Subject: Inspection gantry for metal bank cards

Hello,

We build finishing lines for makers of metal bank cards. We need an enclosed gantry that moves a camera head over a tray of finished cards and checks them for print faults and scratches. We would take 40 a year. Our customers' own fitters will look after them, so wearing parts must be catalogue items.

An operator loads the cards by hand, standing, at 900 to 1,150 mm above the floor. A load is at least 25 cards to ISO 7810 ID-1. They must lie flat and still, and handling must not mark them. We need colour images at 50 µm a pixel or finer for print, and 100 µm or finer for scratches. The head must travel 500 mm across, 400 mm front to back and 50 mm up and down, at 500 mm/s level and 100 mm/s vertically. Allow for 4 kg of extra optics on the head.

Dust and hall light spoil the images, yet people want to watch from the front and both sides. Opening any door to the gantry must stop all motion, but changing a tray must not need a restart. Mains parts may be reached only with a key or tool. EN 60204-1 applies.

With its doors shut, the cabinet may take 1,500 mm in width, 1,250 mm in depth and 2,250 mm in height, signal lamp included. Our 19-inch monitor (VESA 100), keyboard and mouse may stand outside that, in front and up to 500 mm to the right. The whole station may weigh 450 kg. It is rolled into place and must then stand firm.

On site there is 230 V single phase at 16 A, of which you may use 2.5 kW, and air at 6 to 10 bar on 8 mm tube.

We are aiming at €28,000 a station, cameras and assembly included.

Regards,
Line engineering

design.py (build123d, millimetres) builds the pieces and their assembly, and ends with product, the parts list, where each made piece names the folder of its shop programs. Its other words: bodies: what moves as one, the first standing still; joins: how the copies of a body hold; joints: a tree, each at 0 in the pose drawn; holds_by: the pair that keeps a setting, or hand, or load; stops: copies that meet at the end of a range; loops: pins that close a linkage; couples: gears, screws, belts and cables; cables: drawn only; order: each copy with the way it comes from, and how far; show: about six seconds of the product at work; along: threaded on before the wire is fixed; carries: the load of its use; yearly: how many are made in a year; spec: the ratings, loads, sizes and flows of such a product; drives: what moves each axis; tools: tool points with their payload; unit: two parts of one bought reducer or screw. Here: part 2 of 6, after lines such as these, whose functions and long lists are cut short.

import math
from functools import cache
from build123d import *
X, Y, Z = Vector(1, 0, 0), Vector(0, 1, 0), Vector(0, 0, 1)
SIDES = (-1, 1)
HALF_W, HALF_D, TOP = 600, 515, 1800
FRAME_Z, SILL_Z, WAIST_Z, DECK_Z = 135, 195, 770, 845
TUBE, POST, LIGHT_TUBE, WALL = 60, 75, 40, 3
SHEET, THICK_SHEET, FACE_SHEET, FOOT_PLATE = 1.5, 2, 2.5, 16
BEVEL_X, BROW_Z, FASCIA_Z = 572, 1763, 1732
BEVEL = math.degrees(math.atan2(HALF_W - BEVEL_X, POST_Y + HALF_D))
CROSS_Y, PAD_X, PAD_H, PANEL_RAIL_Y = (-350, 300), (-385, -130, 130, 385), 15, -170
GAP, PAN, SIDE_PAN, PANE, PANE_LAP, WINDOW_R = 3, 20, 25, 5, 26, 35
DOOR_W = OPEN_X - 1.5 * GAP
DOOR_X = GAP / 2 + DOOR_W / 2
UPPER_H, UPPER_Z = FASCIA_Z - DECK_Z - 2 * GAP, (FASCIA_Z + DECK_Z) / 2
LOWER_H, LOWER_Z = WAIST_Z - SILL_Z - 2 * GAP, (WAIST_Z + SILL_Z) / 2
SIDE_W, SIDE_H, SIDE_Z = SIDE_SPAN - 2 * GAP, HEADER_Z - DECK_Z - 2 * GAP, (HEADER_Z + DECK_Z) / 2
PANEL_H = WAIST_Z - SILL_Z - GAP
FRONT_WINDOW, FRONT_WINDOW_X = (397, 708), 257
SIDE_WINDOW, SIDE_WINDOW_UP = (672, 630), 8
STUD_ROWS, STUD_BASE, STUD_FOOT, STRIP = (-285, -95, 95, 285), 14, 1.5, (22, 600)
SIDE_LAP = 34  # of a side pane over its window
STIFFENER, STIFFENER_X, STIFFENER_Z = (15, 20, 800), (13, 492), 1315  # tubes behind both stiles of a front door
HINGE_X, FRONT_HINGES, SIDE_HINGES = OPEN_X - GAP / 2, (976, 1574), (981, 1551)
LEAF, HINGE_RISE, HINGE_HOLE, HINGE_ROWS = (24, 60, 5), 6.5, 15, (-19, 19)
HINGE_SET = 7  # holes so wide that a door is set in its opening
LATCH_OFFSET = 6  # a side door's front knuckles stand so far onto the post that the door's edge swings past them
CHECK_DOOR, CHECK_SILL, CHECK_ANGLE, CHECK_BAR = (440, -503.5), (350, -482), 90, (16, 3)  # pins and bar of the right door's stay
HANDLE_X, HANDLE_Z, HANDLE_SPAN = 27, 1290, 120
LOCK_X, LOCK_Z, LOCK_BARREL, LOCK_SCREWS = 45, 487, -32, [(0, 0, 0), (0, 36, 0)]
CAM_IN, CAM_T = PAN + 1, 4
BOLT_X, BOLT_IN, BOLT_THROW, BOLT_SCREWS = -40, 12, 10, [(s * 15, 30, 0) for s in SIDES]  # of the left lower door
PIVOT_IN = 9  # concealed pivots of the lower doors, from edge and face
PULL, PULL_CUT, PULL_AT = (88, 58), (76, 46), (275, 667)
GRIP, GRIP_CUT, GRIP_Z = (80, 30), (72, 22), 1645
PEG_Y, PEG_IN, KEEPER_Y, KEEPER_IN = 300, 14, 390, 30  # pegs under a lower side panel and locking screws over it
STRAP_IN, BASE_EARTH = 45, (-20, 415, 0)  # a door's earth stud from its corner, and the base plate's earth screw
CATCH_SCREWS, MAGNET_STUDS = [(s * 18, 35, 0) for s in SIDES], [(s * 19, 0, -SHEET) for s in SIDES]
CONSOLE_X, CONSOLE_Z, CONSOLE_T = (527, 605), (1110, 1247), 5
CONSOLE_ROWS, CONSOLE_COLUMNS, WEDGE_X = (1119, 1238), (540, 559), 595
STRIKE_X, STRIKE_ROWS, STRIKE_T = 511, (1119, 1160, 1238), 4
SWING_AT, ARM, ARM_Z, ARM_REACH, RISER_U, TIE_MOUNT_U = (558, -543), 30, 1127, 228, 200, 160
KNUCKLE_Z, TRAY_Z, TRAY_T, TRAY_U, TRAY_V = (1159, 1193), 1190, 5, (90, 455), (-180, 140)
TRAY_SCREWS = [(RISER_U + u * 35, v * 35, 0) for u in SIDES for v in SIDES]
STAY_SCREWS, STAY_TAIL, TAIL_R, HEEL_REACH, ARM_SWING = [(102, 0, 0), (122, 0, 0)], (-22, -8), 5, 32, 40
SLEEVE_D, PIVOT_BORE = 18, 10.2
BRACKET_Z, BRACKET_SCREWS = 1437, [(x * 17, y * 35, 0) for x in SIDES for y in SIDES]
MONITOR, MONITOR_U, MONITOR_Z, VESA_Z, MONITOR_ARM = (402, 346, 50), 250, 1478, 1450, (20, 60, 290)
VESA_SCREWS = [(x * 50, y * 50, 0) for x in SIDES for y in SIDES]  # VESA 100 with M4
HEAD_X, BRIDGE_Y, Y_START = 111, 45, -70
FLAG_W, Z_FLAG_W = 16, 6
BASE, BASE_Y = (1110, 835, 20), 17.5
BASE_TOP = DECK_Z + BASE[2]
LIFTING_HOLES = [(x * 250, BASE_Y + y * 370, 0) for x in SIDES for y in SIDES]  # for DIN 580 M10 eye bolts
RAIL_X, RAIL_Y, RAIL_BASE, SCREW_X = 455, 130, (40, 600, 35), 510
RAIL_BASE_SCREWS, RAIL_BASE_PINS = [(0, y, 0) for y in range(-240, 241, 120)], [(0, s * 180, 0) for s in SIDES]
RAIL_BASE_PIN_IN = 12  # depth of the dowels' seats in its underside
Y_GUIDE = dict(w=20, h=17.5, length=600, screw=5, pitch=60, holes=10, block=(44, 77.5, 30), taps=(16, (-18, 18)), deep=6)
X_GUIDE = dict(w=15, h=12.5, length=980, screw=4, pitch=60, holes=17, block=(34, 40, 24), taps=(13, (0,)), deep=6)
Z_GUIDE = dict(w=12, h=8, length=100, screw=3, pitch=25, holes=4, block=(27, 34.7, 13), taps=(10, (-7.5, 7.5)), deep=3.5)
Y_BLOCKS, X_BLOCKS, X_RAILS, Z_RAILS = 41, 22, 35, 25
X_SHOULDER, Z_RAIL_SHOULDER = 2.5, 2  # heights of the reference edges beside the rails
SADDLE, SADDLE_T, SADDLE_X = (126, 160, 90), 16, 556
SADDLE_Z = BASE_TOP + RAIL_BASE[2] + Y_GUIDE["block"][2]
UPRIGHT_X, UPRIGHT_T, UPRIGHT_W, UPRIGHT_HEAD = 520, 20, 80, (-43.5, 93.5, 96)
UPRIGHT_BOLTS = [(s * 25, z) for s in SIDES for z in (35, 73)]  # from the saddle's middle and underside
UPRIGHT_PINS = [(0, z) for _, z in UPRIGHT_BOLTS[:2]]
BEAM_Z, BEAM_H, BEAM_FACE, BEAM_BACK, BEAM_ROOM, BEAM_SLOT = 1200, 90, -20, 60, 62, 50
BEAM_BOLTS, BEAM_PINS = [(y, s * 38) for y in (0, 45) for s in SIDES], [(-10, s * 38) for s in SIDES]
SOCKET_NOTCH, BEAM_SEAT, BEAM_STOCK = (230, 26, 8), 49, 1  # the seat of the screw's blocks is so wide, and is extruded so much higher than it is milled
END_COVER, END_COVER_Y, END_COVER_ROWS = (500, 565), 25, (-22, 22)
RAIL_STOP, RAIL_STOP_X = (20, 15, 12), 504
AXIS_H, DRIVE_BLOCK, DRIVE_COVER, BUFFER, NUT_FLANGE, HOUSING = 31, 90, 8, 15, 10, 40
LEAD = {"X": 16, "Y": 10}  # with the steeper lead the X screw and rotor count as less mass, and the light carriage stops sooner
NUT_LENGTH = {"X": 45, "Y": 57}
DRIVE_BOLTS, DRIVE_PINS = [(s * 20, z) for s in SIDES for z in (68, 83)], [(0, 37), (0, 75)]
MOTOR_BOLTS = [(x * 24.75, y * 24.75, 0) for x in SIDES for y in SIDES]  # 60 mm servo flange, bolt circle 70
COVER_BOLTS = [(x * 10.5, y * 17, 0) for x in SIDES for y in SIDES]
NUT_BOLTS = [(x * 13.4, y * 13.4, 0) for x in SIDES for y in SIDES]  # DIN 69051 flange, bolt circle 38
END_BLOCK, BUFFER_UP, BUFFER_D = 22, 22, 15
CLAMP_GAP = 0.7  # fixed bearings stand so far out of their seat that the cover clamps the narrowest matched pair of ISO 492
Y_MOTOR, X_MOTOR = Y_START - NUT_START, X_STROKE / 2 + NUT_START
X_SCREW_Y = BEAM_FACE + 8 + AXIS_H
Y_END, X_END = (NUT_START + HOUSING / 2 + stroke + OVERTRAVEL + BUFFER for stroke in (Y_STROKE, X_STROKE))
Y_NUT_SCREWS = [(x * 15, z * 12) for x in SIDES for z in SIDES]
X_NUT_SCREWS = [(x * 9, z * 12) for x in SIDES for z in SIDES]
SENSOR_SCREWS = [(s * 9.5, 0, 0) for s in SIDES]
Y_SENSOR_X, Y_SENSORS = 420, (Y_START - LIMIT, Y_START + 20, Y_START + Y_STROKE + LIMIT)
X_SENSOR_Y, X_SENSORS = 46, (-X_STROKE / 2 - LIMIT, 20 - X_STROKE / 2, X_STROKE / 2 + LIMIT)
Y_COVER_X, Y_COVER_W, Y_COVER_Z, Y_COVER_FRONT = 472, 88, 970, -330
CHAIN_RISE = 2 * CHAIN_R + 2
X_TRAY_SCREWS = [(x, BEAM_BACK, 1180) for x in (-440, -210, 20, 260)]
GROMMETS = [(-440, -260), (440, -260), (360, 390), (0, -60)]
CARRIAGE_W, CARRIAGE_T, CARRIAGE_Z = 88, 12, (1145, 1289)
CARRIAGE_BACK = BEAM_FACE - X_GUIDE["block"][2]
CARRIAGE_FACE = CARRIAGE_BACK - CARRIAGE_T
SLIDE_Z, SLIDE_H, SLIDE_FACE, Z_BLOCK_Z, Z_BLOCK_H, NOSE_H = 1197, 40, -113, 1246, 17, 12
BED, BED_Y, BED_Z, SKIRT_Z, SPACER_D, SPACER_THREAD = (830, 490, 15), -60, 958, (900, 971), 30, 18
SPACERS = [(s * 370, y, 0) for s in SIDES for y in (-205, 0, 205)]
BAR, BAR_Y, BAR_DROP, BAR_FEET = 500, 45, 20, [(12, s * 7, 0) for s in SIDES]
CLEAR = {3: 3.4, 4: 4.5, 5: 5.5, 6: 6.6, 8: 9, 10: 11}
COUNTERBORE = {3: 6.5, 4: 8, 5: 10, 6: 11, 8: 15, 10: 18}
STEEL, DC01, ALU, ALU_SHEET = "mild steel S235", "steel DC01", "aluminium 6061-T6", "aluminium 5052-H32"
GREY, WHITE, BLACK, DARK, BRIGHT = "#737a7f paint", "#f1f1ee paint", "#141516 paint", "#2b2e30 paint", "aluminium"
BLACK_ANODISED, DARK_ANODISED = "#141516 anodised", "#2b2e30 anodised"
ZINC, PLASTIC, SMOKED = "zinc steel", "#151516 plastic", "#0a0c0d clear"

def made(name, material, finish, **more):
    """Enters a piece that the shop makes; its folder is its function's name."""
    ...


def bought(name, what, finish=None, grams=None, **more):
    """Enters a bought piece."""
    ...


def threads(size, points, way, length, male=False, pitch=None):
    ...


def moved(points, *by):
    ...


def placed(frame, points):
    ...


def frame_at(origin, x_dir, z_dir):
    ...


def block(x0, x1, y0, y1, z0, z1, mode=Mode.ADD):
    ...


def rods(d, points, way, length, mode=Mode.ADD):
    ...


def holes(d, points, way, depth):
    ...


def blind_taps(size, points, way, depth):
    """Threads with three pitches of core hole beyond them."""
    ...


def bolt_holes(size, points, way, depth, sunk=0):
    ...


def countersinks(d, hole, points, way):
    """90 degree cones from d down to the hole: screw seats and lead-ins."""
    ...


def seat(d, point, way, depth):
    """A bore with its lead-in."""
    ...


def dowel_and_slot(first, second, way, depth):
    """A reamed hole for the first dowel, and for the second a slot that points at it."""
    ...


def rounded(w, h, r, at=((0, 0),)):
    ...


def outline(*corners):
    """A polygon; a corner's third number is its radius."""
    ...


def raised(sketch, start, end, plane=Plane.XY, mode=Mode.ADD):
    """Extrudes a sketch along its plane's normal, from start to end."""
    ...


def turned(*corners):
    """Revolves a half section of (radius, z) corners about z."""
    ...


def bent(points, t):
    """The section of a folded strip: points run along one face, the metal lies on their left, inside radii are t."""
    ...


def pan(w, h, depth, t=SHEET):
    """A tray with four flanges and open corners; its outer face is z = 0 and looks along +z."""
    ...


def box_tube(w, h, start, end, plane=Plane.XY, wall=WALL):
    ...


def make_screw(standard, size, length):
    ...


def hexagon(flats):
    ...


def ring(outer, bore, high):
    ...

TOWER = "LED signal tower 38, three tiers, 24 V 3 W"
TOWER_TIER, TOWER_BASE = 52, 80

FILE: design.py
def tower_tier():
    with BuildPart() as p:
        turned((0, 0), (18, 0), (18, 2), (19, 3), (19, TOWER_TIER - 2, 1.5), (15, TOWER_TIER), (0, TOWER_TIER))
    return p.part


@bought("Green tier", TOWER, "#0c9a3c plastic", 30, material="PC")
def make_green_tier():
    return tower_tier()


@bought("Amber tier", TOWER, "#f5c400 plastic", 30, material="PC")
def make_amber_tier():
    return tower_tier()


@bought("Red tier", TOWER, "#e0140f plastic", 30, material="PC")
def make_red_tier():
    return tower_tier()


# ======================================================================== Doors: outer face z = 0, x to the right and y up as seen from outside


def strip_seats(window, x, y):
    """A strip holds each edge of a pane that is long enough for one: two on a front door, all four on a side door."""
    upright = [Location((x + s * (window[0] + PANE_LAP) / 2, y, -SHEET)) for s in SIDES]
    level = [Location((x, y + s * (window[1] + PANE_LAP) / 2, -SHEET), (0, 0, 90)) for s in SIDES]
    return upright + level * (window[0] > STRIP[1])


def studs(window, x, y):
    return [at for seat_at in strip_seats(window, x, y) for at in placed(seat_at, [(0, row, 0) for row in STUD_ROWS])]


def window_middle(side):
    return side * (FRONT_WINDOW_X - DOOR_X), 0


def handle_screws(side):
    return [(side * (HANDLE_X - DOOR_X), HANDLE_Z - UPPER_Z + s * HANDLE_SPAN / 2, 0) for s in SIDES]


STRIKE_SCREWS = [(STRIKE_X - DOOR_X, z - UPPER_Z, 0) for z in STRIKE_ROWS]


def upper_door(side):
    with BuildPart() as p:
        pan(DOOR_W, UPPER_H, PAN)
        raised(rounded(*FRONT_WINDOW, WINDOW_R, [window_middle(side)]), -SHEET, 0, mode=Mode.SUBTRACT)
        holes(HINGE_SET, [(side * (HINGE_X - HINGE_HOLE - DOOR_X), z + dz - UPPER_Z, 0) for z in FRONT_HINGES for dz in HINGE_ROWS], -Z, SHEET)
        bolt_holes(5, handle_screws(side) + (STRIKE_SCREWS if side > 0 else []), -Z, SHEET)
    return p.part


@made("Left upper door", DC01, WHITE)
def make_left_upper_door():
    return upper_door(-1)


@made("Right upper door", DC01, WHITE)
def make_right_upper_door():
    return upper_door(1)


@made("Door stiffener", STEEL, WHITE)
def make_door_stiffener():  # closed sections keep the open pan from twisting
    with BuildPart() as p:
        box_tube(*STIFFENER[:2], -STIFFENER[2] / 2, STIFFENER[2] / 2, wall=SHEET)
    return p.part


CHECK_PIN, CHECK_POST, RIGHT_HINGE = Vector(*CHECK_DOOR), Vector(*CHECK_SILL), Vector(HINGE_X, -HALF_D - HINGE_RISE)
CHECK_SHUT = (CHECK_POST - CHECK_PIN).length
CHECK_OPEN = (CHECK_POST - RIGHT_HINGE - (CHECK_PIN - RIGHT_HINGE).rotate(Axis.Z, CHECK_ANGLE)).length


@made("Door stay", STEEL, ZINC)
def make_door_stay():
    """Swings on the right door's bottom flange; the end of its slot stops the door short of the console."""
    (w, t), slot = CHECK_BAR, 6.5
    near, far = CHECK_SHUT - 5, CHECK_OPEN - (slot - 6) / 2
    with BuildPart() as p:
        with BuildSketch():
            with Locations(((far + 4) / 2, 0)):
                SlotCenterToCenter(far + 4, w)
            with Locations(((near + far) / 2, 0)):
                SlotCenterToCenter(far - near, slot, mode=Mode.SUBTRACT)
        extrude(amount=t)
        Hole(4.15)
    return p.part


@made("Side door", DC01, WHITE, inside=BLACK)
def make_side_door():
    with BuildPart() as p:
        pan(SIDE_W, SIDE_H, PAN)
        raised(rounded(*SIDE_WINDOW, WINDOW_R, [(0, SIDE_WINDOW_UP)]), -SHEET, 0, mode=Mode.SUBTRACT)
        raised(rounded(*GRIP_CUT, 1, [(0, GRIP_Z - SIDE_Z)]), -SHEET, 0, mode=Mode.SUBTRACT)
        holes(HINGE_SET, [(s * ((SIDE_W + GAP) / 2 - HINGE_HOLE), z + dz - SIDE_Z, 0) for s in SIDES for z in SIDE_HINGES for dz in HINGE_ROWS], -Z, SHEET)
    return p.part


def pane(window, lap):
    with BuildPart() as p:
        raised(rounded(window[0] + 2 * lap, window[1] + 2 * lap, 15), -SHEET - PANE, -SHEET)
        holes(STUD_BASE + 1.5, studs(window, 0, 0), -Z, PANE)  # room for the pane to grow
    return p.part


@made("Front pane", "acrylic", SMOKED)
def make_front_pane():
    return pane(FRONT_WINDOW, PANE_LAP)


@made("Side pane", "acrylic", SMOKED)
def make_side_pane():
    return pane(SIDE_WINDOW, SIDE_LAP)


@made("Pane strip", DC01, BLACK)
def make_pane_strip():
    with BuildPart() as p:
        raised(rounded(*STRIP, 3), -THICK_SHEET, 0)
        holes(5.2, [(0, row, 0) for row in STUD_ROWS], -Z, THICK_SHEET)
    return p.part


STUD_COLLAR = [(STUD_BASE / 2, 0), (STUD_BASE / 2, -STUD_FOOT), (4, -STUD_FOOT), (4, -PANE)]  # as high as a pane is thick


@bought("Weld stud", "projection weld stud M4 x 10 on a spacer collar 5 high", "steel", 4, material=STEEL, threads=threads(4, [(0, 0, -PANE)], -Z, 10, True))
def make_weld_stud():
    with BuildPart() as p:
        turned((0, 0), *STUD_COLLAR, (2, -PANE), (2, -PANE - 10), (0, -PANE - 10))
    return p.part


@bought("Weld nut", "round projection weld nut M4, 5 high", "steel", 2.7, material=STEEL, threads=threads(4, [(0, 0, -PANE)], Z, PANE))
def make_weld_nut():
    with BuildPart() as p:
        turned((2, 0), *STUD_COLLAR, (2, -PANE))
    return p.part


@bought("Earth stud", "projection weld stud M5 x 10 with a flat base", "steel", 3, material=STEEL, threads=threads(5, [(0, 0, STUD_FOOT)], Z, 10 - STUD_FOOT, True))
def make_earth_stud():
    with BuildPart() as p:
        turned((0, 0), (STUD_BASE / 2, 0), (STUD_BASE / 2, STUD_FOOT), (2.5, STUD_FOOT), (2.5, 10), (0, 10))
    return p.part


def lower_door(side):
    with BuildPart() as p:
        pan(DOOR_W, LOWER_H, PAN)
        holes(6.2, [(side * (DOOR_W / 2 - PIVOT_IN), -LOWER_H / 2, -PIVOT_IN)], Y, LOWER_H)
        if side > 0:
            raised(rounded(22, 100, 3, [(LOCK_X - DOOR_X, LOCK_Z - LOWER_Z)]), -SHEET, 0, mode=Mode.SUBTRACT)
        else:
            holes(7, [(BOLT_X + DOOR_X, -LOWER_H / 2, -BOLT_IN)], Y, LOWER_H)  # for both bolts
    return p.part


@made("Left lower door", DC01, WHITE)
def make_left_lower_door():
    return lower_door(-1)


@made("Right lower door", DC01, WHITE)
def make_right_lower_door():
    return lower_door(1)


PANEL_Z = SILL_Z + PANEL_H / 2
PULLS = [(s * PULL_AT[0], PULL_AT[1] - PANEL_Z) for s in SIDES]


@made("Lower side panel", DC01, WHITE)
def make_lower_side_panel():
    """Stands over two pegs; two screws come down through the waist rail into its ears, so that only a tool opens the mains compartment."""
    top = PANEL_H / 2
    with BuildPart() as p:
        pan(SIDE_W, PANEL_H, SIDE_PAN)
        raised(rounded(*PULL_CUT, 1, PULLS), -SHEET, 0, mode=Mode.SUBTRACT)
        holes(11, [(s * PEG_Y, -top, -PEG_IN) for s in SIDES], Y, SHEET)
        raised(rounded(30, 30, 5, [(s * KEEPER_Y, 3 - KEEPER_IN) for s in SIDES]), -top, SHEET - top, Plane.XZ)
        holes(9, [(s * KEEPER_Y, top, -KEEPER_IN) for s in SIDES], -Y, SHEET)
    return p.part


def hinge_leaf(side, knuckles, pin, longer=0, lead_in=0):
    """One leaf of a surface hinge: the axis runs along y. Knuckles that part and meet again have a lead-in."""
    (w, h, t), root = LEAF, 6 + lead_in
    with BuildPart() as p:
        for y0, y1 in knuckles:
            rods(11, [(0, y0, HINGE_RISE)], Y, y1 - y0)
        if lead_in:
            chamfer(p.edges().filter_by(GeomType.CIRCLE), lead_in)
        for y0, y1 in knuckles:
            block(0, side * root, y0 + lead_in, y1 - lead_in, 1.5, t)
        raised(outline((side * root, -h / 2), (side * (w + longer), -h / 2, 4), (side * (w + longer), h / 2, 4), (side * root, h / 2)), 0, t)
        (rods if pin == 5 else holes)(pin, [(0, -h / 2, HINGE_RISE)], Y, h)
        seats = [(side * (HINGE_HOLE + longer), y, t) for y in HINGE_ROWS]
        bolt_holes(5, seats, -Z, t)
        countersinks(11.2, CLEAR[5], seats, -Z)
    return p.part


HINGE, PIN_HINGE = "zinc die-cast surface hinge 48 x 60", "zinc die-cast offset hinge 54 x 60, release type with a captive sliding pin, finger lift and detent"
END_KNUCKLES, MIDDLE_KNUCKLE, PIN_LIFT = [(-30, -15.1), (15.1, 30)], [(-15, 15)], 47
LATCH_KNUCKLES = [(-30, -16.5), (16.5, 30)]  # their gaps take the door's sag


@bought("Hinge frame leaf", HINGE, BLACK, 55, material="zinc")
def make_hinge_frame_leaf():
    return hinge_leaf(1, END_KNUCKLES, 5)


@bought("Hinge door leaf", HINGE, BLACK, 50, material="zinc")
def make_hinge_door_leaf():
    return hinge_leaf(-1, MIDDLE_KNUCKLE, 5.1)


@bought("Latch frame leaf", PIN_HINGE, BLACK, 48, material="zinc")
def make_latch_frame_leaf():
    return hinge_leaf(1, LATCH_KNUCKLES, 5.1, lead_in=1)


@bought("Latch door leaf", PIN_HINGE, BLACK, 50, material="zinc")
def make_latch_door_leaf():
    return hinge_leaf(-1, MIDDLE_KNUCKLE, 5.1, LATCH_OFFSET, 1)


@bought("Latch pin", PIN_HINGE, "blackened steel", 10, material="steel C45")
def make_latch_pin():
    with BuildPart() as p:
        turned((0, 0), (2.5, 0), (2.5, -57), (1.3, -60), (0, -60))
        raised(rounded(27, 10, 4.5, [(8.5, 0)]), 0, 2.5)  # a finger goes under this lift
    return p.part


HANDLE_ENDS = [(0, s * HANDLE_SPAN / 2, 0) for s in SIDES]


@bought("Bow handle", "stainless bow handle 10 x 120, M5", "chrome", 105, material="stainless steel 304", threads=threads(5, HANDLE_ENDS, Z, 12))
def make_bow_handle():
    with BuildPart() as p:
        with BuildLine():
            FilletPolyline(HANDLE_ENDS[0], *moved(HANDLE_ENDS, 0, 0, 32), HANDLE_ENDS[1], radius=15)
        with BuildSketch(Plane(origin=HANDLE_ENDS[0])):
            Circle(5)
        sweep()
        rods(14, HANDLE_ENDS, Z, 3)
        holes(5, HANDLE_ENDS, Z, 12)
    return p.part


def flush_pull(face, cut, mouth, depth):
    """A snap-in finger pull: rim, cup and a barb on each long wall."""
    w, h = cut[0] / 2 - 0.2, cut[1] / 2 - 0.2
    with BuildPart() as p:
        raised(rounded(*face, 4), 0, 2.5)
        raised(rounded(2 * w, 2 * h, 1), -depth, 0)
        for s in SIDES:
            raised(outline((s * h, -SHEET - 0.05), (s * (h + 0.7), -SHEET - 0.05), (s * h, -SHEET - 5)), -10, 10, Plane.YZ)
        block(1.2 - w, w - 1.2, 1.2 - h, h - 1.2, 1.2 - depth, 0, Mode.SUBTRACT)
        raised(rounded(*mouth, 2, [(0, -2)]), 0, 2.5, mode=Mode.SUBTRACT)
    return p.part


@bought("Panel pull", "snap-in flush pull 88 x 58", "#dfe1e2 plastic", 22, material="ABS")
def make_panel_pull():
    return flush_pull(PULL, PULL_CUT, (68, 30), 20)


@bought("Door pull", "snap-in flush pull 80 x 30", "#f6f6f6 plastic", 9, material="ABS")
def make_door_pull():
    return flush_pull(GRIP, GRIP_CUT, (62, 12), 12)


LOCK, BARREL_END = "flush cabinet lock 28 x 112, quarter turn", 0.5 - CAM_IN - CAM_T


@bought("Lock body", LOCK, "chrome", 170, material="zinc", threads=threads(4, moved(LOCK_SCREWS, 0, 0, -16), Z, 10))
def make_lock_body():
    with BuildPart() as p:
        raised(rounded(28, 112, 7), 0, 4)
        raised(rounded(17, 62, 3, [(0, 16)]), 4, 6)
        raised(rounded(21.6, 99.6, 3), -16, 0)
        holes(12.1, [(0, LOCK_BARREL, 4)], -Z, 20)
        holes(15.2, [(0, LOCK_BARREL, 4)], -Z, 3)
        holes(4, moved(LOCK_SCREWS, 0, 0, -16), Z, 10)
    return p.part


@bought("Lock barrel", LOCK, "blackened steel", 25, material="zinc", threads=threads(4, [(0, 0, BARREL_END)], Z, 10))
def make_lock_barrel():
    with BuildPart() as p:
        turned((0, 4.5), (7.5, 4.5), (7.5, 1), (6, 1), (6, -16.1), (7.5, -16.1), (7.5, -CAM_IN), (0, -CAM_IN))
        block(-4, 4, -4, 4, BARREL_END, -CAM_IN)
        block(-0.8, 0.8, -4, 4, -1, 4.5, Mode.SUBTRACT)
        holes(4, [(0, 0, BARREL_END)], Z, 10)
    return p.part


@made("Lock clamp", DC01, ZINC)
def make_lock_clamp():
    with BuildPart() as p:
        raised(bent([(-14, -SHEET), (-14, -18), (14, -18), (14, -SHEET)], SHEET), -46, 10, Plane.XZ)
        bolt_holes(4, moved(LOCK_SCREWS, 0, 0, -18), Z, SHEET)
    return p.part


@made("Lock cam", STEEL, ZINC)
def make_lock_cam():  # turns behind the left door's edge
    with BuildPart() as p:
        raised(outline((10, -10, 9), (10, 10, 9), (-60, 7, 5), (-60, -7, 5)), -CAM_T, 0)
        raised(rounded(8.2, 8.2, 0), -CAM_T, 0, mode=Mode.SUBTRACT)
    return p.part


@bought("Cam washer", "washer ISO 7093 M4, 12 x 1", ZINC, 1, material=STEEL)
def make_cam_washer():
    return ring(12, 4.3, 1)


DOOR_BOLT, BOLT_PLATE = "sliding door bolt 6 with a detent at both ends", SHEET + PANE


@bought("Bolt case", DOOR_BOLT, ZINC, 45, material="zinc")
def make_bolt_case():  # y runs in from the door's edge
    with BuildPart() as p:
        raised(rounded(44, 40, 3, [(0, 30)]), -BOLT_PLATE - 2, -BOLT_PLATE)
        block(-6, 6, 10, 50, -BOLT_IN - 5, -BOLT_PLATE)
        holes(6.2, [(0, 10, -BOLT_IN)], Y, 40)
        bolt_holes(4, moved(BOLT_SCREWS, 0, 0, -BOLT_PLATE), -Z, 2)
    return p.part


@bought("Bolt pin", DOOR_BOLT, ZINC, 20, material="steel C45")
def make_bolt_pin():
    with BuildPart() as p:
        turned((0, 1 - BOLT_THROW), (2, 1 - BOLT_THROW), (3, 3 - BOLT_THROW), (3, 50), (5.5, 50), (5.5, 60, 2), (0, 60))
    return p.part


def shoulder_screw(shoulder):
    top = shoulder + 4.5
    with BuildPart() as p:
        turned((0, top), (5, top), (5, shoulder), (3, shoulder), (3, 0), (2.5, 0), (2.5, -10), (0, -10))
        raised(hexagon(3), top - 2.5, top, mode=Mode.SUBTRACT)
    return p.part


@bought("Pivot screw", "shoulder screw 6 x 6, M5, with a locking patch", "blackened steel", 5, material="alloy steel 42CrMo4", threads=threads(5, [(0, 0, 0)], -Z, 10, True))
def make_pivot_screw():
    return shoulder_screw(6)


@bought("Stay screw", "shoulder screw 6 x 10, M5, with a locking patch", "blackened steel", 6, material="alloy steel 42CrMo4", threads=threads(5, [(0, 0, 0)], -Z, 10, True))
def make_stay_screw():
    return shoulder_screw(10)


@bought("Pivot washer", "nylon spacer 6.2 x 11 x 3", "white plastic", 0.3, material="PA6")
def make_pivot_washer():
    return ring(11, 6.2, GAP)


@bought("Magnet catch", "door catch with a ferrite magnet, 20 N", PLASTIC, 35, material="ferrite magnet")
def make_magnet_catch():
    with BuildPart() as p:
        block(-24, 24, 27, 43, 0, 6)
        block(-13, 13, 27, 43, 6, 19)
        block(-13, 13, SHEET, 27, 8, 19)
        bolt_holes(4, CATCH_SCREWS, Z, 6)
    return p.part


@bought("Door switch", "coded magnetic safety switch, 2 NC, 24 V", "#c8281e plastic", 40, material="PBT-GF30")
def make_door_switch():
    with BuildPart() as p:
        block(-24, 24, 27, 43, 0, 6)
        block(-13, 13, 27, 43, 6, 26)
        bolt_holes(4, CATCH_SCREWS, Z, 6)
    return p.part


@bought("Switch magnet", "coded magnet for a safety switch", "#c8281e plastic", 20, material="PBT-GF30")
def make_switch_magnet():
    with BuildPart() as p:
        raised(rounded(52, 17, 3), -3, 0)
        raised(rounded(24, 17, 0), -17, 0)
        bolt_holes(4, moved(MAGNET_STUDS, 0, 0, SHEET), -Z, 3)
    return p.part


# ======================================================================== Console: u runs along the arm, v to the rear

CONSOLE_MIDDLE, CONSOLE_HALF = sum(CONSOLE_Z) / 2, (CONSOLE_Z[1] - CONSOLE_Z[0]) / 2
SWING_OUT = -HALF_D - CONSOLE_T - SWING_AT[1]
ARM_TOP, RISER_TOP = ARM_Z + ARM, TRAY_Z - 5
STAY_Z, STAY_T = TRAY_Z + TRAY_T, 12


@made("Console plate", STEEL, BLACK)
def make_console_plate():
    with BuildPart() as p:
        raised(rounded(CONSOLE_X[1] - CONSOLE_X[0], 2 * CONSOLE_HALF, 3, [(sum(CONSOLE_X) / 2 - SWING_AT[0], 0)]), 0, CONSOLE_T)
        bolt_holes(6, [(x - SWING_AT[0], z - CONSOLE_MIDDLE, 0) for x in (*CONSOLE_COLUMNS, WEDGE_X) for z in CONSOLE_ROWS], Z, CONSOLE_T)
    return p.part


def wedge_section():
    lean, w = math.tan(math.radians(BEVEL)), CONSOLE_X[1] - BEVEL_X
    return outline((3 * lean, 0), (w, 0), (w, 20), (20 * lean, 20), (3 * lean, 3))


@made("Console wedge", ALU, BLACK)
def make_console_wedge():
    """Props the plate's overhang against the bevel; its origin is the bevel's front corner."""
    with BuildPart() as p:
        raised(wedge_section(), -CONSOLE_HALF, CONSOLE_HALF)
        blind_taps(6, [(WEDGE_X - BEVEL_X, 0, z - CONSOLE_MIDDLE) for z in CONSOLE_ROWS], Y, 13)
    return p.part


@made("Door strike", STEEL, BLACK)
def make_door_strike():
    """Guards the right door's edge beside the console."""
    with BuildPart() as p:
        raised(rounded(20, 2 * CONSOLE_HALF, 3), 0, STRIKE_T)
        bolt_holes(5, [(0, z - CONSOLE_MIDDLE, 0) for z in STRIKE_ROWS], Z, STRIKE_T)
    return p.part


@made("Arm knuckle", STEEL, BLACK)
def make_arm_knuckle():
    with BuildPart() as p:
        raised(outline((-15, SWING_OUT), (-15, -15, 14), (15, -15, 14), (15, SWING_OUT)), 0, KNUCKLE_Z[1] - KNUCKLE_Z[0])
        seat(14, (0, 0, KNUCKLE_Z[1] - KNUCKLE_Z[0]), -Z, KNUCKLE_Z[1] - KNUCKLE_Z[0])
    return p.part


@bought("Arm bush", "sintered bronze bush 10 x 14 x 32", "bronze", 18, material="sintered bronze")
def make_arm_bush():
    return ring(14.04, 10.06, 32)


@bought("Arm washer", "NYLON M10")
def make_arm_washer():
    return ring(20, 10.5, 2)


@bought("Pivot bolt washer", "ISO7089 M10")
def make_pivot_bolt_washer():
    return ring(20, 10.5, 2)


@bought("Pivot bolt", "hexagon bolt ISO 4014 M10 x 100, 8.8", "blackened steel", 72, material="bolt steel 23MnB4", threads=threads(10, [(0, 0, -74)], -Z, 26, True))
def make_pivot_bolt():  # its plain shank runs in the bush
    return make_screw("ISO4014", 10, 100)


@made("Arm sleeve", STEEL, BLACK)
def make_arm_sleeve():  # carries the pivot bolt's squeeze through the tube
    return ring(SLEEVE_D, PIVOT_BORE, ARM)

@made("Swing arm", STEEL, BLACK)
def make_swing_arm():
    with BuildPart() as p:
        box_tube(ARM, ARM, -ARM / 2, ARM_REACH, Plane.YZ)
        holes(SLEEVE_D, [(0, 0, -ARM / 2)], Z, ARM)
    return p.part


@bought("Arm plug", "ribbed end plug for tube 30 x 30 x 3", PLASTIC, 6, material="HDPE")
def make_arm_plug():
    with BuildPart() as p:
        raised(rounded(ARM, ARM, WALL), 0, 3, Plane.YZ)
        raised(rounded(ARM - 2 * WALL, ARM - 2 * WALL, 1), -12, 0, Plane.YZ)
    return p.part


@bought("Tie mount", "self-adhesive cable tie mount 20 x 20", PLASTIC, 1, material="PA6")
def make_tie_mount():
    with BuildPart() as p:
        raised(rounded(20, 20, 2), 0, 4)
        block(-2, 2, -10, 10, 1.5, 3, Mode.SUBTRACT)
    return p.part


@made("Tray riser", STEEL, BLACK)
def make_tray_riser():
    with BuildPart() as p:
        box_tube(ARM, ARM - 5, 0, RISER_TOP - ARM_TOP)
    return p.part


@made("Tray flange", STEEL, BLACK)
def make_tray_flange():
    with BuildPart() as p:
        raised(rounded(90, 90, 8), 0, TRAY_Z - RISER_TOP)
        holes(5, moved(TRAY_SCREWS, -RISER_U, 0), Z, TRAY_Z - RISER_TOP)
        Hole(3.3)  # vents the riser
    return p.part


@made("Arm stay", ALU, BLACK)
def make_arm_stay():
    """Ties the top of the pivot to the tray. Its tail meets the console plate before the tray reaches the door, and its heel before the keyboard reaches the monitor."""
    end, (tail, side) = STAY_SCREWS[1][0] + 10, STAY_TAIL
    heel = BEVEL + math.degrees(math.asin((SWING_OUT - TAIL_R) / HEEL_REACH))
    with BuildPart() as p:
        raised(outline((-13, 13, 12), (-13, side + TAIL_R, 3), (tail - TAIL_R, side + TAIL_R, TAIL_R - 0.5), (tail - TAIL_R, side - TAIL_R, TAIL_R - 0.5),
                       (0, side - TAIL_R), (end, -10, 4), (end, 10, 4)), 0, STAY_T)
        with BuildSketch(), PolarLocations(HEEL_REACH / 2, 1, heel):
            SlotCenterToCenter(HEEL_REACH, 2 * TAIL_R)
        extrude(amount=STAY_T)
        holes(PIVOT_BORE, [(0, 0, 0)], Z, STAY_T)
        holes(5, STAY_SCREWS, Z, STAY_T)
    return p.part


@made("Keyboard tray", ALU_SHEET, DARK)
def make_keyboard_tray():
    with BuildPart() as p:
        raised(rounded(TRAY_U[1] - TRAY_U[0], TRAY_V[1] - TRAY_V[0], 8, [(sum(TRAY_U) / 2, sum(TRAY_V) / 2)]), 0, TRAY_T)
        bolt_holes(5, TRAY_SCREWS + STAY_SCREWS, Z, TRAY_T)
        countersinks(11.2, CLEAR[5], moved(TRAY_SCREWS, 0, 0, TRAY_T), -Z)
    return p.part


@bought("Tray bumper", "self-adhesive rubber corner guard 30 x 30 for 5 mm plate", "black rubber", 3, material="rubber")
def make_tray_bumper():  # meets the right door if the arm is left swung forward; its origin is the tray's corner
    with BuildPart() as p:
        raised(rounded(60, 60, 11, [(27, 27)]), -1, TRAY_T + 1)
        raised(rounded(60, 60, 8, [(30, 30)]), 0, TRAY_T, mode=Mode.SUBTRACT)
        raised(rounded(60, 60, 4, [(34, 34)]), -1, TRAY_T + 1, mode=Mode.SUBTRACT)
        block(-3, 27, -3, 27, -1, TRAY_T + 1, Mode.INTERSECT)
    return p.part


@made("Monitor wall plate", STEEL, BLACK)
def make_monitor_wall_plate():
    with BuildPart() as p:
        raised(rounded(54, 90, 3), 0, 8)
        bolt_holes(5, BRACKET_SCREWS, Z, 8)
    return p.part


@made("Monitor arm", STEEL, BLACK)
def make_monitor_arm():
    with BuildPart() as p:
        box_tube(*MONITOR_ARM[:2], 0, MONITOR_ARM[2], Plane.YZ, 2)
    return p.part


@made("Monitor plate", STEEL, BLACK)
def make_monitor_plate():
    with BuildPart() as p:
        raised(rounded(120, 120, 8), 0, 3)
        bolt_holes(4, VESA_SCREWS, Z, 3)
    return p.part


SCREEN, LCD = (376, 301), "19 inch LCD monitor with desk stand, 230 V 20 W"


@bought("Monitor", LCD, PLASTIC, 3300, material="ABS", threads=threads(4, moved(VESA_SCREWS, 0, VESA_Z - MONITOR_Z), Z, 10))
def make_monitor():
    """Its back is z = 0; the stand's foot hangs just clear of the tray."""
    w, h, deep = MONITOR
    foot = STAY_Z + 4 - MONITOR_Z
    with BuildPart() as p:
        raised(rounded(w, h, 5), deep - 20, deep)
        loft([Plane.XY * rounded(w - 130, h - 110, 20), Plane.XY.offset(deep - 20) * rounded(w - 20, h - 20, 20)])
        raised(rounded(*SCREEN, 0, [(0, 1)]), deep - 4, deep, mode=Mode.SUBTRACT)
        raised(outline((-54, foot + 10), (20, foot + 10), (20, -110), (-48, -110)), -8, 24)
        raised(rounded(220, 140, 50, [(-2, -15)]), -foot - 12, -foot, Plane.XZ)
        holes(4, moved(VESA_SCREWS, 0, VESA_Z - MONITOR_Z), Z, 10)
    return p.part


@bought("Screen", LCD, "#1596dc plastic", 600)
def make_screen():
    with BuildPart() as p:
        raised(rounded(*SCREEN, 0, [(0, 1)]), MONITOR[2] - 4, MONITOR[2] - 2)
    return p.part


@bought("Keyboard", "compact USB keyboard", PLASTIC, 420, material="ABS")
def make_keyboard():
    with BuildPart() as p:
        raised(outline((-55, 0), (55, 0), (55, 18, 3), (-55, 9, 3)), -145, 145, Plane.YZ)
        with BuildSketch(Plane(origin=(0, 0, 13), x_dir=X, z_dir=(0, -9, 110))):
            with GridLocations(19, 19, 14, 5):
                Rectangle(15, 15)
        extrude(amount=6)
    return p.part


@bought("Mouse", "USB optical mouse", PLASTIC, 85, material="ABS")
def make_mouse():
    with BuildPart() as p:
        for z, length, width, shift in ((0, 54, 29, 0), (8, 55, 30, 0), (20, 44, 25, -4), (29, 26, 15, -8), (32, 9, 5, -10)):
            with BuildSketch(Plane.XY.offset(z)), Locations((0, shift)):
                Ellipse(width, length)
        loft()
    return p.part


# ======================================================================== Profile guides: along x, standing on z = 0


def rail_holes(guide):
    return [((k - (guide["holes"] - 1) / 2) * guide["pitch"], 0, 0) for k in range(guide["holes"])]


def block_taps(guide):
    across, along = guide["taps"]
    return [(x, s * across, guide["block"][2]) for x in along for s in SIDES]


def rail_grip(guide):
    return {5: 9, 4: 7.2, 3: 3.5}[guide["screw"]]


def rail_section(guide, play=0.0):
    w, h, groove = guide["w"] / 2 + play, guide["h"], guide["w"] / 10
    half = [(w, 0), (w, 0.4 * h + play), (w - groove, 0.5 * h + play), (w - groove, 0.65 * h - play), (w, 0.75 * h - play), (w, h + play)]
    return outline(*half, *[(-y, z) for y, z in half[::-1]])


def guide_rail(guide):
    with BuildPart() as p:
        raised(rail_section(guide), -guide["length"] / 2, guide["length"] / 2, Plane.YZ)
        tops = moved(rail_holes(guide), 0, 0, guide["h"])
        holes(CLEAR[guide["screw"]], tops, -Z, guide["h"])
        holes(COUNTERBORE[guide["screw"]] - 0.5, tops, -Z, guide["h"] - rail_grip(guide))
    return p.part


def guide_block(guide):
    """Steel body between two end seals."""
    w, length, top = guide["block"]
    under, cap = min(4.6, 0.38 * guide["h"]), 0.16 * length
    with BuildPart() as p:
        block(cap - length / 2, length / 2 - cap, -w / 2, w / 2, under, top)
        block(-length / 2, length / 2, 0.5 - w / 2, w / 2 - 0.5, under, top - 0.6)
        raised(rail_section(guide, 0.04), -length, length, Plane.YZ, Mode.SUBTRACT)
        holes(guide["screw"], block_taps(guide), -Z, guide["deep"])
    return p.part


def block_threads(guide):
    return threads(guide["screw"], block_taps(guide), -Z, guide["deep"])


HARD = "bearing steel 100Cr6"


@bought("Y rail", "linear guide HGH20CA, rail 600", "steel", 1325, material=HARD)
def make_y_rail():
    return guide_rail(Y_GUIDE)


@bought("Y block", "linear guide HGH20CA, rail 600", "steel", 300, material=HARD, threads=block_threads(Y_GUIDE))
def make_y_block():
    return guide_block(Y_GUIDE)


@bought("X rail", "linear guide EGH15SA, rail EGR15U 980", "chrome", 1230, material=HARD)
def make_x_rail():
    return guide_rail(X_GUIDE)


@bought("X block", "linear guide EGH15SA, rail EGR15U 980", "steel", 90, material=HARD, threads=block_threads(X_GUIDE))
def make_x_block():
    return guide_block(X_GUIDE)


@bought("Z rail", "linear guide MGN12C, rail 100", "steel", 65, material=HARD)
def make_z_rail():
    return guide_rail(Z_GUIDE)


@bought("Z block", "linear guide MGN12C, rail 100", "steel", 34, material=HARD, threads=block_threads(Z_GUIDE))
def make_z_block():
    return guide_block(Z_GUIDE)


# ======================================================================== Screw drive, the same on X and on both sides of Y but for screw and nut

BLOCK_TOP, BLOCK_GRIP, BEARING_W, SPACER = 30, 42, 8, 14
SPACER_Z, SPACER_SIZES = DRIVE_BLOCK - 2 * BEARING_W - SPACER, (18, 12.05, 0.5)
END_BOLTS = [(s * 20, END_BLOCK / 2) for s in SIDES]
END_PINS = [(s * 9, END_BLOCK / 2) for s in SIDES]
HOUSING_TOP = SADDLE_Z - BASE_TOP - AXIS_H
X_HOUSING_TOP = X_SCREW_Y - CARRIAGE_BACK


def foot_bolts(bolts, pins=()):
    """Two dowels set a bearing block in line with its rail, and the one in the round hole takes the thrust."""
    high = BLOCK_TOP + AXIS_H
    bolt_holes(5, [(x, BLOCK_TOP, z) for x, z in bolts], -Y, high, high - BLOCK_GRIP)
    if pins:
        dowel_and_slot(*[(x, -AXIS_H, z) for x, z in pins], Y, 10)


@made("Drive block", ALU, BLACK_ANODISED)
def make_drive_block():
    """Motor bracket and fixed bearing housing in one, with a window over the coupling, whose bellows take the offset of the two bores."""
    end = DRIVE_BLOCK - CLAMP_GAP
    with BuildPart() as p:
        block(-30, 30, -AXIS_H, BLOCK_TOP, 0, end)
        raised(rounded(41, 50, 6.5, [(0, 37)]), -BLOCK_TOP, 21, Plane.XZ, Mode.SUBTRACT)
        seat(50, (0, 0, 0), Z, 4)
        holes(36, [(0, 0, 0)], Z, 20)
        seat(28, (0, 0, end), -Z, 2 * BEARING_W - CLAMP_GAP)
        holes(23, [(0, 0, DRIVE_BLOCK)], -Z, 28)
        blind_taps(5, MOTOR_BOLTS, Z, 10)
        blind_taps(4, moved(COVER_BOLTS, 0, 0, end), -Z, 10)
        foot_bolts(DRIVE_BOLTS, DRIVE_PINS)
    return p.part


@made("Bearing cover", ALU, BLACK_ANODISED)
def make_bearing_cover():
    with BuildPart() as p:
        raised(rounded(40, 56, 4, [(0, 2)]), 0, DRIVE_COVER)
        Hole(10.5)
        bolt_holes(4, moved(COVER_BOLTS, 0, 0, DRIVE_COVER), -Z, DRIVE_COVER, 4.5)
        holes(4, [(0, BUFFER_UP, 0)], Z, DRIVE_COVER)
    return p.part


@made("End block", ALU, BLACK_ANODISED)
def make_end_block():
    """Carries the floating bearing."""
    with BuildPart() as p:
        block(-30, 30, -AXIS_H, BLOCK_TOP, 0, END_BLOCK)
        seat(26, (0, 0, END_BLOCK), -Z, BEARING_W + 1)
        Hole(10.5)
        holes(4, [(0, BUFFER_UP, 0)], Z, END_BLOCK)
        foot_bolts(END_BOLTS, END_PINS)
    return p.part


def nut_housing(section, top, screws):
    with BuildPart() as p:
        raised(section, -HOUSING / 2, HOUSING / 2)
        seat(28, (0, 0, -HOUSING / 2), Z, HOUSING)
        blind_taps(5, moved(NUT_BOLTS, 0, 0, -HOUSING / 2), Z, 12)
        blind_taps(5, [(x, top, z) for x, z in screws], -Y, 11)
    return p.part


@made("Y nut housing", ALU, BRIGHT)
def make_y_nut_housing():
    return nut_housing(rounded(44, HOUSING_TOP + 24, 2, [(0, HOUSING_TOP / 2 - 12)]), HOUSING_TOP, Y_NUT_SCREWS)


@made("X nut housing", ALU, BLACK_ANODISED)
def make_x_nut_housing():  # its neck passes between the guide blocks
    half = [(22, -24, 2), (22, 28, 2), (16, 36, 8), (16, X_HOUSING_TOP)]
    return nut_housing(outline(*half, *[(-c[0], *c[1:]) for c in half[::-1]]), X_HOUSING_TOP, X_NUT_SCREWS)


@made("Bearing spacer", "free-cutting steel 11SMnPb30", "blackened steel")
def make_bearing_spacer():
    d, bore, edge = SPACER_SIZES
    with BuildPart() as p:
        turned((bore / 2, 0), (d / 2 - edge, 0), (d / 2, edge), (d / 2, SPACER - edge), (d / 2 - edge, SPACER), (bore / 2, SPACER))
    return p.part


def ball_screw(end):
    """Rolled, 16 across, supplied with a 12 journal and lock thread at one end, and a 10 journal and clip groove at the other."""
    journal = end + END_BLOCK - BEARING_W
    clip = end + END_BLOCK
    with BuildPart() as p:
        turned((0, 35), (4.5, 35), (5, 35.5), (5, 50), (6, 50), (6, DRIVE_BLOCK), (8, DRIVE_BLOCK), (8, journal), (5, journal), (5, clip),
               (4, clip), (4, clip + 1.05), (5, clip + 1.05), (5, clip + 3.5), (4.5, clip + 4), (0, clip + 4))
    return p.part


def ball_nut(body, flange, flats, thick, length, bore, bolts, size):
    with BuildPart() as p:
        rods(flange, [(0, 0, -thick)], Z, thick)
        block(-flats / 2, flats / 2, -flange, flange, -thick, 0, Mode.INTERSECT)
        rods(body, [(0, 0, 0)], Z, length - thick)
        holes(bore + 0.1, [(0, 0, -thick)], Z, length)
        bolt_holes(size, bolts, -Z, thick)
    return p.part


Y_SCREW, X_SCREW, Z_SCREW = f"ball screw SFU16{LEAD['Y']} C5 x 589", f"ball screw SFS16{LEAD['X']} C5 x 689", "ball screw 1205 C5 x 148"
JOURNAL_THREAD = threads(12, [(0, 0, 50)], Z, 14, True, 1)


@bought("Y screw", Y_SCREW, "chrome", 825, material=HARD, threads=JOURNAL_THREAD)
def make_y_screw():
    return ball_screw(Y_END)


@bought("Y nut", Y_SCREW, "steel", 210, material=HARD)
def make_y_nut():
    return ball_nut(28, 48, 40, NUT_FLANGE, NUT_LENGTH["Y"], 16, NUT_BOLTS, 5)


@bought("X screw", X_SCREW, "chrome", 970, material=HARD, threads=JOURNAL_THREAD)
def make_x_screw():
    return ball_screw(X_END)


@bought("X nut", X_SCREW, "steel", 170, material=HARD)
def make_x_nut():
    return ball_nut(28, 48, 40, NUT_FLANGE, NUT_LENGTH["X"], 16, NUT_BOLTS, 5)


@bought("Fixed inner ring", "angular contact ball bearing 7001, 12 x 28 x 8, matched for light preload", "steel", 8, material=HARD)
def make_fixed_inner_ring():
    return ring(19.8, 12, BEARING_W)


@bought("Fixed outer ring", "angular contact ball bearing 7001, 12 x 28 x 8, matched for light preload", "steel", 15, material=HARD)
def make_fixed_outer_ring():
    return ring(28, 20, BEARING_W)


@bought("Floating inner ring", "BEARING 6000")
def make_floating_inner_ring():
    return ring(15.1, 10, BEARING_W)


@bought("Floating outer ring", "BEARING 6000")
def make_floating_outer_ring():
    return ring(26, 15.7, BEARING_W)


@bought("Screw clip", "DIN6799 8")
def make_screw_clip():
    with BuildPart() as p:
        Cylinder(8, 1, align=(Align.CENTER, Align.CENTER, Align.MIN))
        Hole(4)
        block(0, 9, -3.3, 3.3, 0, 1, Mode.SUBTRACT)
    return p.part


def lock_nut(size, flats, high):
    with BuildPart() as p:
        raised(hexagon(flats), 0, high)
        Hole(size / 2)
    return p.part


@bought("Bearing nut", "bearing lock nut M12 x 1", "blackened steel", 12, material="steel C45", threads=threads(12, [(0, 0, 0)], Z, 8, pitch=1))
def make_bearing_nut():
    return lock_nut(12, 17, 8)


COUPLING_Z, COUPLING_SCREWS = 15, [(11, 5, z) for z in (5, 30)]


@bought("Coupling", "clamping bellows coupling 32 x 35, bores 14 and 10, 6 N m", BRIGHT, 52, material=ALU, threads=threads(3, moved(COUPLING_SCREWS, 0, -5.5), -Y, 9.5))
def make_coupling():
    with BuildPart() as p:
        bellows = [(r, 12 + k) for k, r in enumerate((13, 13, 15, 15, 13, 13, 15, 15, 13, 13, 15, 13))]
        turned((7, 0), (16, 0), (16, 12), *bellows, (16, 23), (16, 35), (5, 35), (5, 20), (7, 20))
        for z in (0, 23):
            block(0, 16, -0.5, 0.5, z, z + 12, Mode.SUBTRACT)
        holes(6, COUPLING_SCREWS, Y, 12)
        bolt_holes(3, COUPLING_SCREWS, -Y, 5)
        holes(3, COUPLING_SCREWS, -Y, 20)
    return p.part


SERVO, SMALL_SERVO = "AC servo motor 60 mm, 400 W 230 V, 1.27 N m, 17-bit encoder", "AC servo motor 40 mm, 100 W 230 V, 0.32 N m, 17-bit encoder, 24 V brake"


def servo_case(size, length, spigot, shaft, bolts, screw, plugs):
    """Flange and plain eight-sided case behind z = 0, with the power and encoder sockets on +y."""
    half, cut, flange = size / 2, size / 3, size / 7.5
    corners = [(half, cut - half), (half, half - cut), (half - cut, half), (cut - half, half)]
    with BuildPart() as p:
        raised(rounded(size, size, 3), -flange, 0)
        raised(outline(*corners, *[(-x, -y) for x, y in corners]), -length, -flange)
        rods(spigot, [(0, 0, 0)], Z, 2.5)
        for z in plugs:
            block(-8, 8, half, half + 12, z - 8, z + 8)
        holes(shaft + 0.1, [(0, 0, 2.5)], -Z, length - 8)
        holes(half + 1, [(0, 0, -14)], -Z, length / 2)
        bolt_holes(screw, bolts, -Z, flange)
    return p.part


def servo_rotor(size, length, shaft, out):
    with BuildPart() as p:
        turned((0, out), (shaft / 2 - 0.5, out), (shaft / 2, out - 0.5), (shaft / 2, -14.1), (size / 4, -14.1), (size / 4, -13.9 - length / 2),
               (shaft / 2, -13.9 - length / 2), (shaft / 2, 11 - length), (0, 11 - length))
        if shaft == 8:  # flat for the pulley's set screw
            block(3.5, 5, -4, 4, 8, out, Mode.SUBTRACT)
    return p.part


SERVO_PLUGS, SMALL_PLUGS = (-35, -85), (-24, -46)


@bought("Servo case", SERVO, BLACK, 1000, material=ALU)
def make_servo_case():
    return servo_case(60, 100, 50, 14, MOTOR_BOLTS, 5, SERVO_PLUGS)


@bought("Servo rotor", SERVO, "steel", 300, material="steel C45")
def make_servo_rotor():
    return servo_rotor(60, 100, 14, 30)


@bought("Buffer", "polyurethane buffer 15 x 15, 90 Shore A, with M4 stud", "#d98a1e rubber", 5, material="TPU", threads=threads(4, [(0, 0, 0)], -Z, 7, True))
def make_buffer():  # takes the 5.1 J of a drive at full speed in about 5 of its 15
    with BuildPart() as p:
        turned((0, BUFFER), (BUFFER_D / 2, BUFFER, 1.5), (BUFFER_D / 2, 0), (2, 0), (2, -7), (0, -7))
    return p.part


@bought("Slot sensor", "slotted optical sensor, 24 V 15 mA", PLASTIC, 6, material="PBT-GF30")
def make_slot_sensor():  # the flag passes along y
    with BuildPart() as p:
        raised(rounded(25, 7, 2), 0, 3)
        block(-6.5, 6.5, -3.5, 3.5, 3, 12)
        block(-2.5, 2.5, -3.5, 3.5, 4, 12, Mode.SUBTRACT)
        bolt_holes(3, SENSOR_SCREWS, Z, 3)
    return p.part


FLAG_SCREWS = {"Y": [(19, s * 8, 0) for s in SIDES], "X": [(10.5, s * 5, 0) for s in SIDES]}


def flag(screws, reach, tip=FLAG_W):
    """A foot on z = 0 and a blade in the plane x = 0 that narrows at its tip; a negative reach passes the foot's edge."""
    t, foot, way = SHEET, screws[0][0] + 6, math.copysign(1, reach)
    with BuildPart() as p:
        raised(bent([(foot, t), (-t / 2, t), (-t / 2, reach)] if reach < 0 else [(-t / 2, reach), (-t / 2, 0), (foot, 0)], t), -13, 13, Plane.XZ)
        for s in SIDES:
            block(-t, t, s * tip / 2, s * 13, way * 14, reach, Mode.SUBTRACT)
        bolt_holes(3, screws, Z, t)
    return p.part


@made("Y flag", DC01, BLACK)
def make_y_flag():
    return flag(FLAG_SCREWS["Y"], BASE_TOP + 6 - SADDLE_Z - SADDLE_T)


@made("X flag", DC01, BLACK)
def make_x_flag():
    return flag(FLAG_SCREWS["X"], CARRIAGE_Z[1] - BEAM_Z - BEAM_H / 2 - 6)


@made("Z flag", DC01, BLACK)
def make_z_flag():
    return flag(FLAG_SCREWS["X"], CARRIAGE_FACE - SLIDE_FACE - 6, Z_FLAG_W)


# ======================================================================== Base, Y axis and bridge

Y_DRIVES = {s: frame_at((s * SCREW_X, Y_MOTOR, BASE_TOP + AXIS_H), -X, Y) for s in SIDES}
X_DRIVE = frame_at((X_MOTOR, X_SCREW_Y, BEAM_Z), -Z, -X)
PADS = [(x, y, 0) for x in PAD_X for y in CROSS_Y]
Y_COVER_FEET = {s: [(s * Y_COVER_X + k * 25, Y_COVER_FRONT - 13, BASE_TOP) for k in SIDES] for s in SIDES}
Y_COVER_ENDS = {s: [(s * RAIL_X + k * 10, RAIL_Y + RAIL_BASE[1] / 2, BASE_TOP + 18) for k in SIDES] for s in SIDES}
GROMMET_D = 44


def drive_feet(frame, *blocks):
    """Where the bolts of a drive's blocks enter what it stands on."""
    return placed(frame, [(x, -AXIS_H, start + z) for start, bolts in blocks for x, z in bolts])


@made("Base plate", ALU, DARK_ANODISED)
def make_base_plate():
    """Plate bought with both faces milled flat; its origin is on its top, over the middle of the cabinet."""
    deep = BASE[2]
    with BuildPart() as p:
        raised(rounded(*BASE[:2], 10, [(0, BASE_Y)]), -deep, 0)
        bolt_holes(10, PADS, -Z, deep, 11)
        bolt_holes(8, moved(SPACERS, 0, BED_Y), -Z, deep)
        holes(GROMMET_D, [(*at, 0) for at in GROMMETS], -Z, deep)
        blind_taps(5, [BASE_EARTH], -Z, 10)
        holes(10, LIFTING_HOLES, -Z, deep)
        for s in SIDES:
            holes(8, moved(RAIL_BASE_SCREWS, s * RAIL_X, RAIL_Y), -Z, deep)
            holes(6, moved(RAIL_BASE_PINS, s * RAIL_X, RAIL_Y), -Z, 10)
            holes(6, moved(drive_feet(Y_DRIVES[s], (0, DRIVE_PINS), (Y_END, END_PINS)), 0, 0, -BASE_TOP), -Z, 10)
            blind_taps(5, moved(drive_feet(Y_DRIVES[s], (0, DRIVE_BOLTS), (Y_END, END_BOLTS)) + Y_COVER_FEET[s], 0, 0, -BASE_TOP), -Z, 10)
            blind_taps(3, [q for y in Y_SENSORS for q in moved(SENSOR_SCREWS, s * Y_SENSOR_X, y)], -Z, 7)
    return p.part


@bought("Deck grommet", "cable bushing for a 44 hole", PLASTIC, 8, material="PA6")
def make_deck_grommet():
    with BuildPart() as p:
        turned((20, 2, 1), (25, 2), (25, 0), (GROMMET_D / 2, 0), (GROMMET_D / 2, -BASE[2]), (20, -BASE[2]))
    return p.part


@made("Rail base", ALU, BRIGHT)
def make_rail_base():
    """Raises a Y rail and gives it a reference shoulder."""
    w, length, h = RAIL_BASE
    with BuildPart() as p:
        block(-w / 2, w / 2, -length / 2, length / 2, 0, h)
        block(Y_GUIDE["w"] / 2, w / 2, -length / 2, length / 2, h, h + 3)
        bolt_holes(8, moved(RAIL_BASE_SCREWS, 0, 0, h), -Z, h, 10)
        dowel_and_slot(*RAIL_BASE_PINS, Z, RAIL_BASE_PIN_IN)
        blind_taps(5, [(0, x, h) for x, _, _ in rail_holes(Y_GUIDE)], -Z, 13)
        blind_taps(5, moved(Y_COVER_ENDS[1], -RAIL_X, -RAIL_Y, -BASE_TOP), -Y, 10)
    return p.part


SADDLE_BLOCK_SCREWS = [(RAIL_X - SADDLE_X + y, s * Y_BLOCKS + x, SADDLE_T) for s in SIDES for x, y, _ in block_taps(Y_GUIDE)]
SADDLE_NUT_SCREWS = [(SCREW_X - SADDLE_X + x, y, SADDLE_T) for x, y in Y_NUT_SCREWS]


@made("Saddle", ALU, BLACK_ANODISED)
def make_saddle():
    """Cut from angle, with its underside and both inner faces milled square; its origin is the middle of its lower outer edge."""
    w, length, h = SADDLE
    with BuildPart() as p:
        block(-w, 0, -length / 2, length / 2, 0, SADDLE_T)
        block(-SADDLE_T, 0, -length / 2, length / 2, 0, h)
        bolt_holes(5, SADDLE_BLOCK_SCREWS + SADDLE_NUT_SCREWS, -Z, SADDLE_T, 5.5)
        bolt_holes(8, [(0, y, z) for y, z in UPRIGHT_BOLTS], -X, SADDLE_T)
        holes(6, [(0, y, z) for y, z in UPRIGHT_PINS], -X, SADDLE_T)
        holes(3, moved(FLAG_SCREWS["Y"], Y_SENSOR_X - SADDLE_X, 0), Z, SADDLE_T)
    return p.part


Y_SHELF_Z = Y_COVER_Z + CHAIN_RISE
Y_SHELF_SCREWS = [(BRIDGE_Y + 13 + s * 12, Y_SHELF_Z - 18) for s in SIDES]


@made("Upright", ALU, BRIGHT)
def make_upright():
    """Its origin is at the height of the beam's middle; the same piece stands on both sides."""
    front, rear, high = UPRIGHT_HEAD
    neck, foot = (BRIDGE_Y - UPRIGHT_W / 2, BRIDGE_Y + UPRIGHT_W / 2), SADDLE_Z + SADDLE_T - BEAM_Z
    with BuildPart() as p:
        raised(outline((neck[0], foot), (neck[1], foot), (neck[1], -high / 2 - 14, 12), (rear, -high / 2), (rear, high / 2, 2), (front, high / 2, 2), (front, -high / 2, 2), (neck[0], -high / 2, 10)),
               0, UPRIGHT_T, Plane.YZ)
        for w, h, y in ((BEAM_ROOM + 1, BEAM_ROOM + 1, X_SCREW_Y), (BEAM_ROOM, 22, X_SCREW_Y + 14)):  # the X motor and its sockets come out this way
            raised(rounded(w, h, 5, [(y, 0)]), 0, UPRIGHT_T, Plane.YZ, Mode.SUBTRACT)
        bolt_holes(6, [(0, y, z) for y, z in BEAM_BOLTS], X, UPRIGHT_T)
        dowel_and_slot(*[(0, y, z) for y, z in BEAM_PINS], X, UPRIGHT_T)
        holes(8, [(0, BRIDGE_Y + y, SADDLE_Z - BEAM_Z + z) for y, z in UPRIGHT_BOLTS], X, UPRIGHT_T)
        dowel_and_slot(*[(0, BRIDGE_Y + y, SADDLE_Z - BEAM_Z + z) for y, z in UPRIGHT_PINS], X, UPRIGHT_T)
        holes(5, [(0, y, z - BEAM_Z) for y, z in Y_SHELF_SCREWS], X, UPRIGHT_T)
        for y, way in ((front, Y), (rear, -Y)):
            blind_taps(4, [(UPRIGHT_T / 2, y, z) for z in END_COVER_ROWS], way, 9)
        blind_taps(4, [(UPRIGHT_T / 2, END_COVER_Y, high / 2)], -Z, 9)
    return p.part


BEAM_FLOOR, RAIL_EDGE = X_SCREW_Y + AXIS_H, X_RAILS + X_GUIDE["w"] / 2
BAR_SEATS = [frame_at((s * BAR / 2, BAR_Y, BEAM_Z - BEAM_H / 2), s * X, -Z) for s in SIDES]
RAIL_STOPS = [(s * RAIL_STOP_X, BEAM_FACE, BEAM_Z + k * X_RAILS) for s in SIDES for k in SIDES]


def beam_section():
    """C-shaped extrusion, before it is milled: the screw drive lies on a raised seat in its hollow, the rails on its lips."""
    h, room, lip, front = BEAM_H / 2, BEAM_ROOM / 2, X_SCREW_Y - AXIS_H, BEAM_FACE - X_SHOULDER
    half = [(BEAM_BACK, h, 1), (front, h, 1), (front, BEAM_SLOT / 2, 1), (lip, BEAM_SLOT / 2, 1), (lip, room, 1), (BEAM_FLOOR + 1, room, 1),
            (BEAM_FLOOR + 1, BEAM_SEAT / 2, 0.5), (BEAM_FLOOR - BEAM_STOCK, BEAM_SEAT / 2, 0.5)]
    with BuildSketch() as sketch:
        add(outline(*half, *[(y, -z, r) for y, z, r in half[::-1]]))
        with Locations(*[(X_SCREW_Y, s * (h + room) / 2) for s in SIDES]):
            RectangleRounded(24, 7, 2, mode=Mode.SUBTRACT)
    return sketch.sketch


@made("Beam", "aluminium 6063-T6", DARK_ANODISED)
def make_beam():
    """Both rail seats, their reference edges and the seat of the screw's blocks are milled in one set-up; the ends are milled to length."""
    with BuildPart() as p:
        raised(beam_section(), -UPRIGHT_X, UPRIGHT_X, Plane.YZ)
        block(-UPRIGHT_X, UPRIGHT_X, BEAM_FACE - X_SHOULDER, BEAM_FACE, -RAIL_EDGE, RAIL_EDGE, Mode.SUBTRACT)
        block(-UPRIGHT_X, UPRIGHT_X, X_SCREW_Y, BEAM_FLOOR, -BEAM_SLOT / 2, BEAM_SLOT / 2, Mode.SUBTRACT)
        raised(rounded(*SOCKET_NOTCH, [(UPRIGHT_X, 0)]), -BEAM_BACK, -X_SCREW_Y, Plane.XZ, Mode.SUBTRACT)  # for the motor's sockets
        blind_taps(4, [(x, BEAM_FACE, s * X_RAILS) for x, _, _ in rail_holes(X_GUIDE) for s in SIDES] + moved(RAIL_STOPS, 0, 0, -BEAM_Z), Y, 10.5)
        feet = moved(drive_feet(X_DRIVE, (0, DRIVE_BOLTS), (X_END, END_BOLTS)), 0, 10, 0)
        holes(5, moved(feet + X_TRAY_SCREWS, 0, 0, -BEAM_Z), -Y, 10)
        holes(6, moved(drive_feet(X_DRIVE, (0, DRIVE_PINS), (X_END, END_PINS)), 0, 0, -BEAM_Z), Y, 10)
        blind_taps(4, [q - Z * BEAM_Z for f in BAR_SEATS for q in placed(f, BAR_FEET)], Z, 8)
        blind_taps(3, [(x, X_SENSOR_Y + dy, BEAM_H / 2) for x in X_SENSORS for dy, _, _ in SENSOR_SCREWS], -Z, 7)
        for s in SIDES:
            blind_taps(6, [(s * UPRIGHT_X, y, z) for y, z in BEAM_BOLTS], -s * X, 17)
            holes(6, [(s * UPRIGHT_X, y, z) for y, z in BEAM_PINS], -s * X, 12)
    return p.part


@made("Rail stop", ALU, BRIGHT)
def make_rail_stop():
    """Keeps the blocks on an X rail; the rail's reference edge keeps it from turning."""
    length, w, h = RAIL_STOP
    with BuildPart() as p:
        raised(rounded(length, w, 0), 0, h)
        bolt_holes(4, [(0, 0, 0)], Z, h)
        countersinks(9, CLEAR[4], [(0, 0, h)], -Z)
    return p.part
